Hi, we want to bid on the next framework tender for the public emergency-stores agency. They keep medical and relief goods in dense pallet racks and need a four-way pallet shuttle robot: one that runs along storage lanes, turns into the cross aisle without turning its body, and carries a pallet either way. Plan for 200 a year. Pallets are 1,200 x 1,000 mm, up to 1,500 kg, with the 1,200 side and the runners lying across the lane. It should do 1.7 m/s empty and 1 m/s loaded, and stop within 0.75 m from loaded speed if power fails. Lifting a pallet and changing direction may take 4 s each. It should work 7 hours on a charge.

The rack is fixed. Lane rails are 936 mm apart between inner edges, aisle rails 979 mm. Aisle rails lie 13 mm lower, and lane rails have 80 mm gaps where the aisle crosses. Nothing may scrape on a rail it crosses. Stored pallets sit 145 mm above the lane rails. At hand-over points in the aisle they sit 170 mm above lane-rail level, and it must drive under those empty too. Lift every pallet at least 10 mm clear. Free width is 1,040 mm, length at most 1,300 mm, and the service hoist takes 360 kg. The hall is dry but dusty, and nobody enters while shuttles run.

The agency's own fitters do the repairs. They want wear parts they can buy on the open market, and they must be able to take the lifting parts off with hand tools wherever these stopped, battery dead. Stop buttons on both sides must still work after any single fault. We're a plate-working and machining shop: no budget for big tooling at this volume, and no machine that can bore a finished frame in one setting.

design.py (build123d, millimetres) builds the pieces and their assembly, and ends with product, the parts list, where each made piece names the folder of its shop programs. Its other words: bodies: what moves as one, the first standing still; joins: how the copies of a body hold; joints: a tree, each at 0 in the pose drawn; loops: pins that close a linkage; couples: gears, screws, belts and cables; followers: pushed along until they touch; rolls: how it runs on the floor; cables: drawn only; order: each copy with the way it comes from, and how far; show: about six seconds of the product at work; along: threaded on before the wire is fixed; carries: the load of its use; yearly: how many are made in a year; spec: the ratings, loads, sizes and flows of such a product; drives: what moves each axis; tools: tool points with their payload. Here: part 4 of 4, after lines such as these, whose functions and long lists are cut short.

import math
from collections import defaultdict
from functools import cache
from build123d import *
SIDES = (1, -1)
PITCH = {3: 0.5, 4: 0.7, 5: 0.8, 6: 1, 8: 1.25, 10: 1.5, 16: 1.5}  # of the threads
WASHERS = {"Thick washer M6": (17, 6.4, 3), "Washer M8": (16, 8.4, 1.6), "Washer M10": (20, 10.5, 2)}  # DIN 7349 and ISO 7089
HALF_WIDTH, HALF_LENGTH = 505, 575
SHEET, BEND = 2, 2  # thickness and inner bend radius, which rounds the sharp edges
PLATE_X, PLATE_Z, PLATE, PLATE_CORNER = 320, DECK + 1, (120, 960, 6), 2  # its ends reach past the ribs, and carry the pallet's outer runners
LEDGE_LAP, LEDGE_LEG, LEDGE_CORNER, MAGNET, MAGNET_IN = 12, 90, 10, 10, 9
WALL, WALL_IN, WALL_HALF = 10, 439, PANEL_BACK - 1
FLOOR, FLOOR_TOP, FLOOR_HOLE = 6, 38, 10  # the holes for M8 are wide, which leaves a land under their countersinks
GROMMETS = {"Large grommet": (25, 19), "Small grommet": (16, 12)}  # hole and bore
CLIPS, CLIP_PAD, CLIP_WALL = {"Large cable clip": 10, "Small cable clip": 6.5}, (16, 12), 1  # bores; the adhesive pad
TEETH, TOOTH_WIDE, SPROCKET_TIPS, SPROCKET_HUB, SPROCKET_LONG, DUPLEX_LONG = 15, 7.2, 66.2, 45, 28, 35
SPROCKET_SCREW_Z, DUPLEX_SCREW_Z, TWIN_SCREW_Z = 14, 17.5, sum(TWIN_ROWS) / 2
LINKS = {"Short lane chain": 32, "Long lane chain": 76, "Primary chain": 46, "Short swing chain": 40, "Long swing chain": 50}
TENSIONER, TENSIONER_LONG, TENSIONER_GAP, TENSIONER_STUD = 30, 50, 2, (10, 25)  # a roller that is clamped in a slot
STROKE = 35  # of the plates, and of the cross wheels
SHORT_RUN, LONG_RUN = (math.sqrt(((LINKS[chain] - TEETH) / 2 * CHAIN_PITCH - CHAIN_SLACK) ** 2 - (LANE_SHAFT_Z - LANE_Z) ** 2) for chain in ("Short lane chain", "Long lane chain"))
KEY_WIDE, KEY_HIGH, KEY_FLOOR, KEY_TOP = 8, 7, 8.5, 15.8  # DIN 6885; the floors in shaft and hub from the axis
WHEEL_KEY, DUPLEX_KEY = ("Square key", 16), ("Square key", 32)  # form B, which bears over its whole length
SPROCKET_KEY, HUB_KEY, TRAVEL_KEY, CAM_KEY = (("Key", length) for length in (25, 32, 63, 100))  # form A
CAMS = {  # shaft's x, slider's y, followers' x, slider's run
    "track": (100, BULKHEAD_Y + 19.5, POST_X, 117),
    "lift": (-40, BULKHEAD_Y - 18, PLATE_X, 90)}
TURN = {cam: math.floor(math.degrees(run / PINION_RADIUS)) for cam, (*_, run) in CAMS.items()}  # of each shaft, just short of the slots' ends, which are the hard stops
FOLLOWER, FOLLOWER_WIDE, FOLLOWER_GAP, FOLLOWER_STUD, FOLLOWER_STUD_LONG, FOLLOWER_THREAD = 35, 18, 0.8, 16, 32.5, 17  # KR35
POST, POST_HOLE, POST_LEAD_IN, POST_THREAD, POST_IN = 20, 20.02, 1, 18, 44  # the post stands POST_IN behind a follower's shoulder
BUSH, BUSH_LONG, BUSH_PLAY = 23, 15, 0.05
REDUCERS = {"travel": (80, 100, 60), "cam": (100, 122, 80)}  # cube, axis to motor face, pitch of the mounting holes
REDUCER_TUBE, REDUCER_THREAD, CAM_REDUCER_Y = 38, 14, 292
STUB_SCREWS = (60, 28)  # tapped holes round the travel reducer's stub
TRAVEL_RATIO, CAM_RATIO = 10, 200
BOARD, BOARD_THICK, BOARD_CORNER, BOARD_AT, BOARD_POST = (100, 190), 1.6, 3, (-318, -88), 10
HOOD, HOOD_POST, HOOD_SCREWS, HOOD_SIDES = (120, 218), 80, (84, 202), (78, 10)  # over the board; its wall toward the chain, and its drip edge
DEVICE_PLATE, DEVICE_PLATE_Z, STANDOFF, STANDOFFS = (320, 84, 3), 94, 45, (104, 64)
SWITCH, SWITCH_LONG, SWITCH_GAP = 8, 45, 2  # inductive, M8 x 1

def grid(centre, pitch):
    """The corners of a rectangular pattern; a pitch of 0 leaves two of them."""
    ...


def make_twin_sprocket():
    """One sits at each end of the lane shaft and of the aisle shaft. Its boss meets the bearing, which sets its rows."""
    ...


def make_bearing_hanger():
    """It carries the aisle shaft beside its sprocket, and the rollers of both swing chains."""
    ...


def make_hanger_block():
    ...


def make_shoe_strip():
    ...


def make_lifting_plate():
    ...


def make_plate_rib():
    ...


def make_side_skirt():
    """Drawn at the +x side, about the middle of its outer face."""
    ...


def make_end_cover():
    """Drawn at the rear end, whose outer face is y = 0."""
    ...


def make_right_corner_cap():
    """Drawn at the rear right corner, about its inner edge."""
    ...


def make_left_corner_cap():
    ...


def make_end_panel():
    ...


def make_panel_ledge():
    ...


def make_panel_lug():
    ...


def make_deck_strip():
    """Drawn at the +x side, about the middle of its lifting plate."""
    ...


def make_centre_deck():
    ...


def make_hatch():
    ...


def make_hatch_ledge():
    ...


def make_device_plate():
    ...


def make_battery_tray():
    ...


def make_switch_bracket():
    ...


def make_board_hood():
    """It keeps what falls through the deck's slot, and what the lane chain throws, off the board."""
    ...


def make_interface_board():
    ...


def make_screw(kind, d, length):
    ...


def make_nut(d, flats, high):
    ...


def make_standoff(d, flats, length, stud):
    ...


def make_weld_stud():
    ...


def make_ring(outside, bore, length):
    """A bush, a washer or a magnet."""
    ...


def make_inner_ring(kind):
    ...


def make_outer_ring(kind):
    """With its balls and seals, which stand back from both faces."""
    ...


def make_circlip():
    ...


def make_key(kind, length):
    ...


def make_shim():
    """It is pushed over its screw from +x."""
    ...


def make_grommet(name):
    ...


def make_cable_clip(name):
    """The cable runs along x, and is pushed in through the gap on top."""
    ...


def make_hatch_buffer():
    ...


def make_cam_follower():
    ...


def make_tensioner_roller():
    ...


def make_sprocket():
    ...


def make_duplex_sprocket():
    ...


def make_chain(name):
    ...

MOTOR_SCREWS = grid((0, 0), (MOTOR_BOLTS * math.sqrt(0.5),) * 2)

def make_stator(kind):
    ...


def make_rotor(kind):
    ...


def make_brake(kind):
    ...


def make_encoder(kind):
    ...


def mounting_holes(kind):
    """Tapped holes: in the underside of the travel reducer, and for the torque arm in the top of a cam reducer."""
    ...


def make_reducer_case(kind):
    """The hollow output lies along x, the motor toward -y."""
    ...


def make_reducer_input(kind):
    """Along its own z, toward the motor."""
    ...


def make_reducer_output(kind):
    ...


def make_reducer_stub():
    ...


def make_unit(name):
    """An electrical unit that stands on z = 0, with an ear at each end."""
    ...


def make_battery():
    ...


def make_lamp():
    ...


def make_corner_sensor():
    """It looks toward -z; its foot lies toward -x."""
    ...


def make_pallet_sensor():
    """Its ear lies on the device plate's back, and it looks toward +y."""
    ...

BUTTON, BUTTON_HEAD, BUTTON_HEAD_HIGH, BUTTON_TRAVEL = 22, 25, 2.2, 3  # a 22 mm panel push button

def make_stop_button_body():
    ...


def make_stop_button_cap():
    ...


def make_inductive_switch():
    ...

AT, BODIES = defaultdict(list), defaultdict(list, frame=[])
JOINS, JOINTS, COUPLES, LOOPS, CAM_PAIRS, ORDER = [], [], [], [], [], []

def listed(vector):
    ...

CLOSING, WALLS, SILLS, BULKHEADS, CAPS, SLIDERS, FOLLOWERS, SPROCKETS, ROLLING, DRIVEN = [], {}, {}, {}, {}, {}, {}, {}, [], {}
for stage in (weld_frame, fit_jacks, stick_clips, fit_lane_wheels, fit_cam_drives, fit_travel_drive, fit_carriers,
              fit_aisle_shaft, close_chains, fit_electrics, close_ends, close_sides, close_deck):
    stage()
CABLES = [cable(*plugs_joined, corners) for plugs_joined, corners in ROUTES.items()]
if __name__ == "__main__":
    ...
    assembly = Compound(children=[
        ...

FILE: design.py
        *[place * make_twin_sprocket() for place in AT["Twin sprocket"]],  # Twin sprocket
        *[place * make_bearing_hanger() for place in AT["Bearing hanger"]],  # Bearing hanger
        *[place * make_hanger_block() for place in AT["Hanger block"]],  # Hanger block
        *[place * make_switch_bracket() for place in AT["Switch bracket"]],  # Switch bracket
        *[place * make_interface_board() for place in AT["Interface board"]],  # Interface board
        *[place * make_board_hood() for place in AT["Board hood"]],  # Board hood
        *[place * make_battery_tray() for place in AT["Battery tray"]],  # Battery tray
        *[place * make_end_panel() for place in AT["End panel"]],  # End panel
        *[place * make_panel_lug() for place in AT["Panel lug"]],  # Panel lug
        *[place * make_panel_ledge() for place in AT["Panel ledge"]],  # Panel ledge
        *[place * make_end_cover() for place in AT["End cover"]],  # End cover
        *[place * make_right_corner_cap() for place in AT["Right corner cap"]],  # Right corner cap
        *[place * make_left_corner_cap() for place in AT["Left corner cap"]],  # Left corner cap
        *[place * make_device_plate() for place in AT["Device plate"]],  # Device plate
        *[place * make_side_skirt() for place in AT["Side skirt"]],  # Side skirt
        *[place * make_centre_deck() for place in AT["Centre deck"]],  # Centre deck
        *[place * make_hatch_ledge() for place in AT["Hatch ledge"]],  # Hatch ledge
        *[place * make_deck_strip() for place in AT["Deck strip"]],  # Deck strip
        *[place * make_lifting_plate() for place in AT["Lifting plate"]],  # Lifting plate
        *[place * make_plate_rib() for place in AT["Plate rib"]],  # Plate rib
        *[place * make_hatch() for place in AT["Hatch"]],  # Hatch
        *[place * make_ring(BUSH, POST + BUSH_PLAY, BUSH_LONG) for place in AT["Bush"]],  # Bush
        *[place * make_shoe_strip() for place in AT["Shoe strip"]],  # Shoe strip
        *[place * make_cam_follower() for place in AT["Cam follower"]],  # Cam follower
        *[place * make_cable_clip("Large cable clip") for place in AT["Large cable clip"]],  # Large cable clip
        *[place * make_cable_clip("Small cable clip") for place in AT["Small cable clip"]],  # Small cable clip
        *[place * make_inner_ring("Wheel") for place in AT["Wheel bearing inner ring"]],  # Wheel bearing inner ring
        *[place * make_outer_ring("Wheel") for place in AT["Wheel bearing outer ring"]],  # Wheel bearing outer ring
        *[place * make_circlip() for place in AT["Circlip"]],  # Circlip
        *[place * make_sprocket() for place in AT["Sprocket"]],  # Sprocket
        *[place * make_duplex_sprocket() for place in AT["Duplex sprocket"]],  # Duplex sprocket
        *[place * make_tensioner_roller() for place in AT["Tensioner roller"]],  # Tensioner roller
        *[place * make_shim() for place in AT["Shim"]],  # Shim
        *[place * make_reducer_case("cam") for place in AT["Cam reducer case"]],  # Cam reducer case
        *[place * make_reducer_input("cam") for place in AT["Cam reducer input"]],  # Cam reducer input
        *[place * make_reducer_output("cam") for place in AT["Cam reducer output"]],  # Cam reducer output
        *[place * make_stator("cam") for place in AT["Cam stator"]],  # Cam stator
        *[place * make_rotor("cam") for place in AT["Cam rotor"]],  # Cam rotor
        *[place * make_brake("cam") for place in AT["Cam brake"]],  # Cam brake
        *[place * make_encoder("cam") for place in AT["Cam encoder"]],  # Cam encoder
        *[place * make_reducer_case("travel") for place in AT["Travel reducer case"]],  # Travel reducer case
        *[place * make_reducer_input("travel") for place in AT["Travel reducer input"]],  # Travel reducer input
        *[place * make_reducer_output("travel") for place in AT["Travel reducer output"]],  # Travel reducer output
        *[place * make_stator("travel") for place in AT["Travel stator"]],  # Travel stator
        *[place * make_rotor("travel") for place in AT["Travel rotor"]],  # Travel rotor
        *[place * make_brake("travel") for place in AT["Travel brake"]],  # Travel brake
        *[place * make_encoder("travel") for place in AT["Travel encoder"]],  # Travel encoder
        *[place * make_reducer_stub() for place in AT["Travel reducer stub"]],  # Travel reducer stub
        *[place * make_inner_ring("Shaft") for place in AT["Shaft bearing inner ring"]],  # Shaft bearing inner ring
        *[place * make_outer_ring("Shaft") for place in AT["Shaft bearing outer ring"]],  # Shaft bearing outer ring
        *[place * make_chain("Primary chain") for place in AT["Primary chain"]],  # Primary chain
        *[place * make_chain("Short lane chain") for place in AT["Short lane chain"]],  # Short lane chain
        *[place * make_chain("Long lane chain") for place in AT["Long lane chain"]],  # Long lane chain
        *[place * make_chain("Short swing chain") for place in AT["Short swing chain"]],  # Short swing chain
        *[place * make_chain("Long swing chain") for place in AT["Long swing chain"]],  # Long swing chain
        *[place * make_grommet("Large grommet") for place in AT["Large grommet"]],  # Large grommet
        *[place * make_grommet("Small grommet") for place in AT["Small grommet"]],  # Small grommet
        *[place * make_inductive_switch() for place in AT["Inductive switch"]],  # Inductive switch
        *[place * make_nut(SWITCH, 13, 4) for place in AT["Switch nut"]],  # Switch nut
        *[place * make_unit("Breaker") for place in AT["Breaker"]],  # Breaker
        *[place * make_unit("Contactor") for place in AT["Contactor"]],  # Contactor
        *[place * make_unit("Distribution block") for place in AT["Distribution block"]],  # Distribution block
        *[place * make_unit("Servo drive") for place in AT["Servo drive"]],  # Servo drive
        *[place * make_unit("Converter") for place in AT["Converter"]],  # Converter
        *[place * make_unit("Controller") for place in AT["Controller"]],  # Controller
        *[place * make_unit("Radio") for place in AT["Radio"]],  # Radio
        *[place * make_unit("Code reader") for place in AT["Code reader"]],  # Code reader
        *[place * make_unit("Charging contacts") for place in AT["Charging contacts"]],  # Charging contacts
        *[place * make_unit("Charge diode") for place in AT["Charge diode"]],  # Charge diode

        *[place * make_unit("Junction box") for place in AT["Junction box"]],  # Junction box
        *[place * make_standoff(3, 5.5, BOARD_POST, FLOOR) for place in AT["Board standoff"]],  # Board standoff
        *[place * make_standoff(4, 7, HOOD_POST, FLOOR) for place in AT["Hood standoff"]],  # Hood standoff
        *[place * make_battery() for place in AT["Battery"]],  # Battery
        *[place * make_weld_stud() for place in AT["Weld stud"]],  # Weld stud
        *[place * make_unit("Obstacle sensor") for place in AT["Obstacle sensor"]],  # Obstacle sensor
        *[place * make_lamp() for place in AT["Lamp"]],  # Lamp
        *[place * make_nut(4, 7, 3.2) for place in AT["Nut M4"]],  # Nut M4
        *[place * make_nut(10, 16, 8.4) for place in AT["Nut M10"]],  # Nut M10
        *[place * make_ring(*WASHERS["Thick washer M6"]) for place in AT["Thick washer M6"]],  # Thick washer M6
        *[place * make_ring(*WASHERS["Washer M8"]) for place in AT["Washer M8"]],  # Washer M8
        *[place * make_ring(*WASHERS["Washer M10"]) for place in AT["Washer M10"]],  # Washer M10
        *[place * make_corner_sensor() for place in AT["Corner sensor"]],  # Corner sensor
        *[place * make_standoff(4, 7, STANDOFF, 8) for place in AT["Plate standoff"]],  # Plate standoff
        *[place * make_unit("Side sensor") for place in AT["Side sensor"]],  # Side sensor
        *[place * make_unit("Sounder") for place in AT["Sounder"]],  # Sounder
        *[place * make_pallet_sensor() for place in AT["Pallet sensor"]],  # Pallet sensor
        *[place * make_stop_button_body() for place in AT["Stop button body"]],  # Stop button body
        *[place * make_stop_button_cap() for place in AT["Stop button"]],  # Stop button
        *[place * make_nut(BUTTON, 25, 3) for place in AT["Stop button nut"]],  # Stop button nut
        *[place * make_ring(MAGNET, 0, SHEET) for place in AT["Magnet"]],  # Magnet
        *[place * make_hatch_buffer() for place in AT["Hatch buffer"]],  # Hatch buffer
        *[place * make_screw("Countersunk screw", 8, 16) for place in AT["Countersunk screw M8x16"]],  # Countersunk screw M8x16
        *[place * make_screw("Countersunk screw", 6, 16) for place in AT["Countersunk screw M6x16"]],  # Countersunk screw M6x16
        *[place * make_screw("Set screw", 6, 6) for place in AT["Set screw M6x6"]],  # Set screw M6x6
        *[place * make_screw("Cap screw", 6, 20) for place in AT["Cap screw M6x20"]],  # Cap screw M6x20
        *[place * make_screw("Button screw", 8, 20) for place in AT["Button screw M8x20"]],  # Button screw M8x20
        *[place * make_key(*SPROCKET_KEY) for place in AT["Key 8x7x25"]],  # Key 8x7x25
        *[place * make_key(*TRAVEL_KEY) for place in AT["Key 8x7x63"]],  # Key 8x7x63
        *[place * make_key(*HUB_KEY) for place in AT["Key 8x7x32"]],  # Key 8x7x32
        *[place * make_key(*CAM_KEY) for place in AT["Key 8x7x100"]],  # Key 8x7x100
        *[place * make_key(*WHEEL_KEY) for place in AT["Square key 8x7x16"]],  # Square key 8x7x16
        *[place * make_key(*DUPLEX_KEY) for place in AT["Square key 8x7x32"]],  # Square key 8x7x32
        *[place * make_screw("Cap screw", 6, 50) for place in AT["Cap screw M6x50"]],  # Cap screw M6x50
        *[place * make_screw("Cap screw", 4, 6) for place in AT["Cap screw M4x6"]],  # Cap screw M4x6
        *[place * make_screw("Cap screw", 4, 8) for place in AT["Cap screw M4x8"]],  # Cap screw M4x8
        *[place * make_screw("Cap screw", 3, 6) for place in AT["Cap screw M3x6"]],  # Cap screw M3x6
        *[place * make_screw("Cap screw", 5, 10) for place in AT["Cap screw M5x10"]],  # Cap screw M5x10
        *[place * make_screw("Cap screw", 5, 20) for place in AT["Cap screw M5x20"]],  # Cap screw M5x20
        *[place * make_screw("Cap screw", 4, 16) for place in AT["Cap screw M4x16"]],  # Cap screw M4x16
        *[place * make_screw("Button screw", 4, 10) for place in AT["Button screw M4x10"]],  # Button screw M4x10
        *[place * make_screw("Countersunk screw", 3, 8) for place in AT["Countersunk screw M3x8"]],  # Countersunk screw M3x8
        *[place * make_screw("Countersunk screw", 4, 12) for place in AT["Countersunk screw M4x12"]],  # Countersunk screw M4x12
        *[place * make_screw("Countersunk screw", 8, 50) for place in AT["Countersunk screw M8x50"]],  # Countersunk screw M8x50
        *[place * make_screw("Button screw", 8, 25) for place in AT["Button screw M8x25"]],  # Button screw M8x25
        *[place * make_screw("Cap screw", 8, 25) for place in AT["Cap screw M8x25"]],  # Cap screw M8x25
        *[place * make_screw("Cap screw", 8, 90) for place in AT["Cap screw M8x90"]],  # Cap screw M8x90
    ])


def made(name, material, finish):
    return {name: {"folder": name.lower().replace(" ", "_").replace("-", "_"), "material": material, "finish": finish}}


def bought(name, what, material, finish, grams, **more):
    return {name: {"bought": what, "material": material, "finish": finish, "grams": grams, **more}}


def thread(d, start, end, male=False, pitch=None):
    return {"male": male, "d": d, "pitch": pitch or PITCH[d], "from": listed(start), "to": listed(end)}


def reducer_threads(kind):
    cube, face, _ = REDUCERS[kind]
    mounts = [thread(8, (x, y, z), (x, y, z - math.copysign(REDUCER_THREAD + 2, z))) for x, y, z in mounting_holes(kind)]
    stub = [thread(8, (x, cube / 2, z), (x, cube / 2 - REDUCER_THREAD - 2, z)) for x, z in grid((0, 0), STUB_SCREWS) if kind == "travel"]
    return mounts + stub + [thread(6, (x, -face, z), (x, 12 - face, z)) for x, z in MOTOR_SCREWS]


def set_screw_thread(z):
    return [thread(6, (SPROCKET_HUB / 2, 0, z), (KEY_TOP, 0, z))]


WHITE, DARK, FRAME, PLATES = "#f4f4f4 paint", "#565658 paint", "#3c3c3e paint", "#5a5a5c paint"
S355, DC01, C45, CRMO, BLACKENED = "structural steel S355", "steel DC01", "steel C45", "alloy steel 42CrMo4", "blackened steel"
STANDARDS = {"Cap screw": "ISO4762", "Button screw": "ISO7380", "Countersunk screw": "ISO10642", "Set screw": "ISO4026"}
SERVOS = {"travel": "servo motor 48 V 1.5 kW 4.8 N m 3000 rpm, to 3200 rpm at light load, 80 flange, with two 24 V 12 W 5 N m spring brakes for emergency stops and absolute encoder",
          "cam": "servo motor 48 V 750 W 2.4 N m 3000 rpm, 80 flange, with 24 V 3.2 N m spring brake and absolute encoder"}
GEARBOXES = {"travel": "planetary bevel reducer 10:1, hollow output 25 and stub output 25, 50 N m rated, 150 N m peak",
             "cam": "foot-mounted right-angle reducer 200:1, steel case, planetary output stage, hollow output 25, 400 N m in short-time duty"}
WHEEL_BEARING_NAME = "ball bearing 6206-2RS, 30 x 62 x 16"
BUTTON_NAME = "stop push button 22 mm, latching, flush, two opening contacts, 24 V 5 A"
PIECES = {}
for names, material, finish in (
        (("Floor plate", "Side wall", "Bulkhead", "Flange plate", "Skirt rib", "Cross wall"), S355, FRAME),
        (("Carrier plate", "Torque arm", "Bearing hanger", "Hanger block"), S355, "zinc steel"),
        (("Lifting plate", "Plate rib"), S355, PLATES),
        (("Side skirt", "End cover", "Deck strip", "Centre deck", "Hatch", "Hatch ledge"), S355, WHITE),
        (("Right corner cap", "Left corner cap"), DC01, DARK),
        (("End panel", "Panel lug", "Panel ledge"), S355, DARK),
        (("Device plate",), DC01, "black paint"),
        (("Battery tray", "Switch bracket", "Board hood"), DC01, "zinc steel"),
        (("Wheel housing", "Take-up housing", "End washer", "Guide block", "Jack block", "Slider shoe", "Twin sprocket"), C45, BLACKENED),
        (("Idle axle", "Lane drive axle", "Cross drive axle"), CRMO, BLACKENED),
        (("Lane shaft", "Aisle shaft", "Track shaft", "Lift shaft"), CRMO, "steel"),
        (("Guide post",), "hardened shaft steel", "steel"),
        (("Pinion",), "case-hardening steel 16MnCr5", BLACKENED),
        (("Track slider", "Lift slider"), CRMO, BLACKENED),
        (("Lane wheel core", "Cross wheel core"), C45, "#6e6e70 steel"),
        (("Lane tyre", "Cross tyre"), "TPU", "#262628 plastic"),
        (("Hub cap",), "aluminium 6061-T6", "#5e5e60 paint"),
        (("Spacer tube", "Gearbox pedestal"), "aluminium 6061-T6", "aluminium"),
        (("Interface board",), "FR4", "green")):
    for name in names:
        PIECES |= made(name, material, finish)
for name in AT:
    kind, _, size = name.rpartition(" ")
    if kind in STANDARDS:
        PIECES[name] = {"bought": f"{STANDARDS[kind]} {size}"}
    if kind in ("Key", "Square key"):
        form, length = "A" if kind == "Key" else "B", int(size.split("x")[-1])
        grams = round(KEY_WIDE * KEY_HIGH * (length - 0.21 * KEY_WIDE * (form == "A")) * 0.00785, 1)
        PIECES |= bought(name, f"parallel key DIN6885 {form} {KEY_WIDE} x {KEY_HIGH} x {length}, steel C45", C45, "steel", grams)
for name, links in LINKS.items():
    kind, grams = ("08B-2, duplex", 17.3) if name == "Primary chain" else ("08B-1, simplex", 8.9)
    PIECES |= bought(name, f"roller chain {kind}, {links} pitches with connecting link", "steel", "grey steel", round(grams * links))
for name, (hole, bore) in GROMMETS.items():
    PIECES |= bought(name, f"rubber grommet for a {hole} mm hole, {hole} x {bore}, {WALL} mm panel", "rubber", "black rubber", round(0.012 * hole * hole * 0.6, 1))
for name, bore in CLIPS.items():
    PIECES |= bought(name, f"self-adhesive nylon cable clip, {bore:g} mm", "PA6", "#ecece4 plastic", round(0.035 * bore + 0.1, 1))
for kind, grams in (("travel", (3050, 1530, 1700, 130, 2300, 190, 560)), ("cam", (2100, 950, 620, 130, 7300, 220, 2100))):
    title = kind.title()
    for part, finish, weight in zip(("stator", "rotor", "brake", "encoder"), ("black paint", "steel", "aluminium", "black plastic"), grams):
        PIECES |= bought(f"{title} {part}", SERVOS[kind], "aluminium" if part == "encoder" else "steel", finish, weight)
    PIECES |= bought(f"{title} reducer case", GEARBOXES[kind], "steel" if kind == "cam" else "aluminium", "#8c96a0 paint", grams[4], threads=reducer_threads(kind))
    PIECES |= bought(f"{title} reducer input", GEARBOXES[kind], "steel", "steel", grams[5]) | bought(f"{title} reducer output", GEARBOXES[kind], "steel", "steel", grams[6])
for entry in (
        bought("Travel reducer stub", GEARBOXES["travel"], "steel", "steel", 185),
        bought("Wheel bearing inner ring", WHEEL_BEARING_NAME, "bearing steel 100Cr6", "steel", 60),
        bought("Wheel bearing outer ring", WHEEL_BEARING_NAME, "bearing steel 100Cr6", "steel", 140),
        bought("Shaft bearing inner ring", "ball bearing 6205-2RS-NR, 25 x 52 x 15, with snap ring", "bearing steel 100Cr6", "steel", 40),
        bought("Shaft bearing outer ring", "ball bearing 6205-2RS-NR, 25 x 52 x 15, with snap ring", "bearing steel 100Cr6", "steel", 95),
        bought("Circlip", "bore circlip DIN 472 62 x 2, groove 65 x 2.15", "spring steel", "blackened spring steel", 11.2),
        bought("Sprocket", "sprocket 08B-1, 15 teeth, bore 25, keyway 8, teeth hardened", C45, "steel", 300, threads=set_screw_thread(SPROCKET_SCREW_Z)),
        bought("Duplex sprocket", "sprocket 08B-2, 15 teeth, bore 25, keyway 8, teeth hardened", C45, "steel", 410, threads=set_screw_thread(DUPLEX_SCREW_Z)),
        bought("Tensioner roller", "chain tensioner roller 30 x 50 on two ball bearings, stud M10 x 25", "steel", "zinc steel", 190,
               threads=[thread(10, (0, 0, -2), (0, 0, -TENSIONER_STUD[1]), True)]),
        bought("Shim", "slotted steel shims 24 x 20, a stack of 2 mm", "stainless steel 304", "stainless steel", 5.5),
        bought("Shoe strip", "composite bearing strip 80 x 19 x 1", "mild steel strip with sintered bronze and PTFE lining", "grey steel", 11),
        bought("Cam follower", "needle cam follower KR35-PP, stud M16 x 1.5", "bearing steel 100Cr6", "steel", 170,
               threads=[thread(16, (0, 0, FOLLOWER_THREAD - FOLLOWER_STUD_LONG), (0, 0, -FOLLOWER_STUD_LONG), True)]),
        bought("Bush", "wrapped composite bush 20 x 23 x 15", "mild steel strip with sintered bronze and PTFE lining", "tin-plated steel", 11),
        bought("Thick washer M6", "heavy washer DIN 7349 M6, 6.4 x 17 x 3", "mild steel S235", "zinc steel", 4.6),
        {"Washer M8": {"bought": "ISO7089 M8"}, "Washer M10": {"bought": "ISO7089 M10"}, "Nut M10": {"bought": "ISO4032 M10"}},
        bought("Hatch buffer", "self-adhesive rubber strip 150 x 8 x 2", "rubber EPDM", "black rubber", 3),
        bought("Weld stud", "weld stud M4 x 12, ISO 13918 PT, steel 4.8, copper plated", "mild steel S235", "copper plated steel", 1.1, threads=[thread(4, (0, 0, 2), (0, 0, 12), True)]),
        {"Nut M4": {"bought": "ISO4032 M4"}, "Switch nut": {"bought": "ISO4035 M8x1"}, "Magnet": {"bought": "MAGNET 10x2"}},
        bought("Board standoff", "male-female hexagon standoff M3 x 10 + 6, 5.5 across flats, brass", "brass", "brass", 2.2,
               threads=[thread(3, (0, 0, -0.75), (0, 0, -FLOOR), True), thread(3, (0, 0, BOARD_POST), (0, 0, BOARD_POST - 6))]),
        bought("Hood standoff", "male-female hexagon standoff M4 x 80 + 6, 7 across flats, brass", "brass", "brass", 28,
               threads=[thread(4, (0, 0, -1.05), (0, 0, -FLOOR), True), thread(4, (0, 0, HOOD_POST), (0, 0, HOOD_POST - 8))]),
        bought("Plate standoff", "male-female hexagon standoff M4 x 45 + 8, 7 across flats, brass", "brass", "brass", 16,
               threads=[thread(4, (0, 0, -1.05), (0, 0, -8), True), thread(4, (0, 0, STANDOFF), (0, 0, STANDOFF - 8))]),
        bought("Battery", "LiFePO4 battery pack 51.2 V 32 Ah, 100 A, with protection board, thermistors and CAN", "aluminium", "#27457a paint", 13500),
        bought("Breaker", "DC circuit breaker and isolator switch 80 V 80 A", "PA6", "#d8d8d4 plastic", 260),
        bought("Contactor", "DC contactor 80 V 100 A, with mirror contact, coil 24 V 4 W", "PA6", "black plastic", 330),
        bought("Distribution block", "fused distribution block 80 V 100 A, six fuses", "PA6", "#303032 plastic", 420),
        bought("Servo drive", "DC servo drive 48 V, 40 A rated, 110 A peak, CANopen, 24 V logic supply, two-channel safe torque off", "aluminium", "#2a2a2c paint", 450),
        bought("Converter", "DC/DC converter 48 V to 24 V, 6 A", "aluminium", "aluminium", 280),
        bought("Controller", "PLC 24 V 8 W, 16 inputs, 8 outputs, CAN and Ethernet", "PC", "#4a5560 plastic", 420),
        bought("Radio", "Wi-Fi client 24 V 3 W, 2.4 and 5.8 GHz, with antenna", "PC", "#c8c8c4 plastic", 130),
        bought("Code reader", "QR code reader 24 V 3 W", "aluminium", "#d0a818 paint", 160),
        bought("Charging contacts", "charging contact plate, two poles, 60 V 30 A", "PA6", "black plastic", 260),
        bought("Charge diode", "ideal diode module 80 V 50 A, two poles", "aluminium", "aluminium", 110),
        bought("Junction box", "sensor junction box 24 V 2 A, six M8 ports", "PA6", "#d0a818 plastic", 85),
        bought("Obstacle sensor", "laser obstacle sensor 24 V 2 W", "PC", "#18181a plastic", 55),
        bought("Corner sensor", "laser distance sensor 24 V 2 W", "PC", "#3a3a3c plastic", 95),
        bought("Side sensor", "diffuse photoelectric sensor 24 V 1 W", "PC", "#dcdcdc plastic", 35),
        bought("Pallet sensor", "diffuse photoelectric sensor 24 V 1 W, side looking", "PC", "#18181a plastic", 18),
        bought("Sounder", "alarm sounder 24 V 2 W", "ABS", "#404042 plastic", 90),
        bought("Lamp", "LED signal lamp bar 24 V 1.5 W", "PC", "#38383a plastic", 30),
        bought("Inductive switch", "inductive proximity sensor M8 x 1, 24 V, 3 mm range", "brass C360", "nickel", 12, threads=[thread(8, (0, 0, 0), (0, 0, -32), True, 1)]),
        bought("Stop button body", BUTTON_NAME, "stainless steel 304", "stainless steel", 30, threads=[thread(BUTTON, (0, 0, 0), (0, 0, -16), True, 1)]),
        bought("Stop button", BUTTON_NAME, "stainless steel 304", "stainless steel", 5),
        bought("Stop button nut", BUTTON_NAME, "nickel brass", "nickel", 5, threads=[thread(BUTTON, (0, 0, 0), (0, 0, 3), pitch=1)])):
    PIECES |= entry

PAYLOAD, OWN_MASS = 1500, 300  # kg
MOTOR_SPEED = 3000 * 6  # degrees a second
RATED = {"travel": round(4.8 * TRAVEL_RATIO * 0.94), "cam": round(2.4 * CAM_RATIO * 0.83)}  # N m: motor, ratio and the reducer's efficiency


def drive(joint, name, kind, ratio, overload):
    """The servo drive's current limit sets the overload: the cam drives get none, which spares reducers, racks and stops."""
    return {"joint": joint, "by": DRIVEN[name], "rated": RATED[kind], "peak": overload * RATED[kind], "speed": MOTOR_SPEED / ratio, "brake": True}


product = {
    "name": "Four-way pallet shuttle, 1,500 kg",
    "yearly": 200,
    "pieces": PIECES,
    "bodies": dict(BODIES),
    "joins": JOINS,
    "joints": JOINTS,
    "loops": LOOPS,
    "followers": CAM_PAIRS,
    "couples": COUPLES,
    "drives": [drive("travel", "travel", "travel", TRAVEL_RATIO, 3), *[drive(cam + " shaft", cam, "cam", CAM_RATIO, 1) for cam in CAMS]],
    "tools": [{"on": f"Lifting plate-{k}", "at": [side * PLATE_X, 0, PLATE_Z + PLATE[2]], "payload_kg": PAYLOAD / 2} for k, side in enumerate(SIDES, 1)],
    "rolls": {"along": [1, 0, 0], "wheels": ROLLING, "driven_by": "front cross wheel 2"},
    "carries": [{"on": ["Lifting plate-1", "Lifting plate-2"], "newtons": round(PAYLOAD * 9.81)}],
    # Rails. None is joined to the frame, and the highest is 58.4 V at the end of a charge, so there is no earth wire.
    #   51.2 V, 100 A: battery > 80 A breaker > distribution block. Unswitched it feeds the converter (5 A fuse) and the precharge (2 A fuse),
    #     and takes the charge (40 A fuse) through a diode that keeps the bare contacts dead. Through the 100 A contactor it feeds the
    #     travel drive (50 A) and the track and lift drives (32 A each). Single cores are 16 mm2, the drives' and motors' leads 4 mm2 silicone.
    #   Precharge, 0.6 A: block > relay and 100 ohm on the board > the block's switched side, by one two-core cable.
    #     The controller closes the contactor once the drives report 95% of the battery's voltage.
    #   24 V, 6 A: converter > interface board (5 A resettable fuse) > a 1.1 A resettable fuse for each junction box, one for the drives' logic,
    #     and one for controller, radio and code reader; 4.2 A with all loads on.
    #   24 V behind the stop relays and a 2.6 A resettable fuse, 2.1 A: contactor, precharge relay and the four brakes.
    #   Drives, converter and reducers give their heat to the steel floor.
    # Drivers and inputs
    #   Travel, track and lift motors (37, 19 and 19 A rated; travel 110 A for 3 s): a servo drive each, by its motor cable.
    #     Each encoder has its own cable to that drive. The drives and the battery answer the controller on CAN;
    #     the lift drive's free port holds the bus terminator. One more cable from the board brings each drive 24 V and two torque-off channels.
    #   Brakes (travel two of 0.5 A, the others 0.46 A) and contactor (0.17 A): a MOSFET for each coil on the board, switched by the controller.
    #     The two travel brakes share a four-core cable; the others and the contactor have one each.
    #     An 18 V clamp in series with each coil's diode lets it drop at once. The contactor's cable also brings back its mirror contact.
    #   Obstacle sensor, two corner sensors and two lamps of each end: that end's junction box > trunk > board > controller.
    #   Side sensor, pallet sensor, sounder, and one end switch of each cam drive: that side's box > trunk > board > controller.
    # Stop circuit
    #   Each stop button has a four-core cable of its own to the board. Both lie in series in two channels, one on the plus side of its
    #     force-guided relay and one on the minus side, so that a short between them trips their fuse. Either relay takes the drives'
    #     torque away, drops the contactor and lets the brakes close: the two travel brakes stop 1,800 kg from 1 m/s in 0.5 m, and one alone in 0.7 to 1 m.
    #   The relays' opening contacts and the contactor's mirror contact are read in series; unless all three have dropped, the controller,
    #     which stays on, doesn't start again. There is no fan.
    "cables": CABLES,
    "order": ORDER,
    "show": [
        {"move": {"travel": 540}, "seconds": 1.3},  # along the aisle
        {"move": {"track shaft": TURN["track"]}, "seconds": 1},  # cross wheels up, for the lane
        {"move": {"lift shaft": TURN["lift"]}, "seconds": 1},  # up under the pallet
        {"move": {"track shaft": 0}, "seconds": 1},
        {"move": {"travel": 0}, "seconds": 1.3},
        {"move": {"lift shaft": 0}, "seconds": 0.8}],
    "spec": {
        "size": [2 * HALF_LENGTH, 2 * HALF_WIDTH, PLATE_Z + PLATE[2]],
        "grams": 1000 * OWN_MASS,
        "work": [{"drive": cam + " shaft", "by": "motor", "out": out, "travel": STROKE, "newtons": round(kg * 9.81), "rated": 1000 * RATED["cam"]}
                 for cam, out, kg in (("lift", "right pallet lift", PAYLOAD), ("track", "front track change", PAYLOAD + OWN_MASS))],
        "volts": 51.2, "watts": 230, "run_hours": 7}}
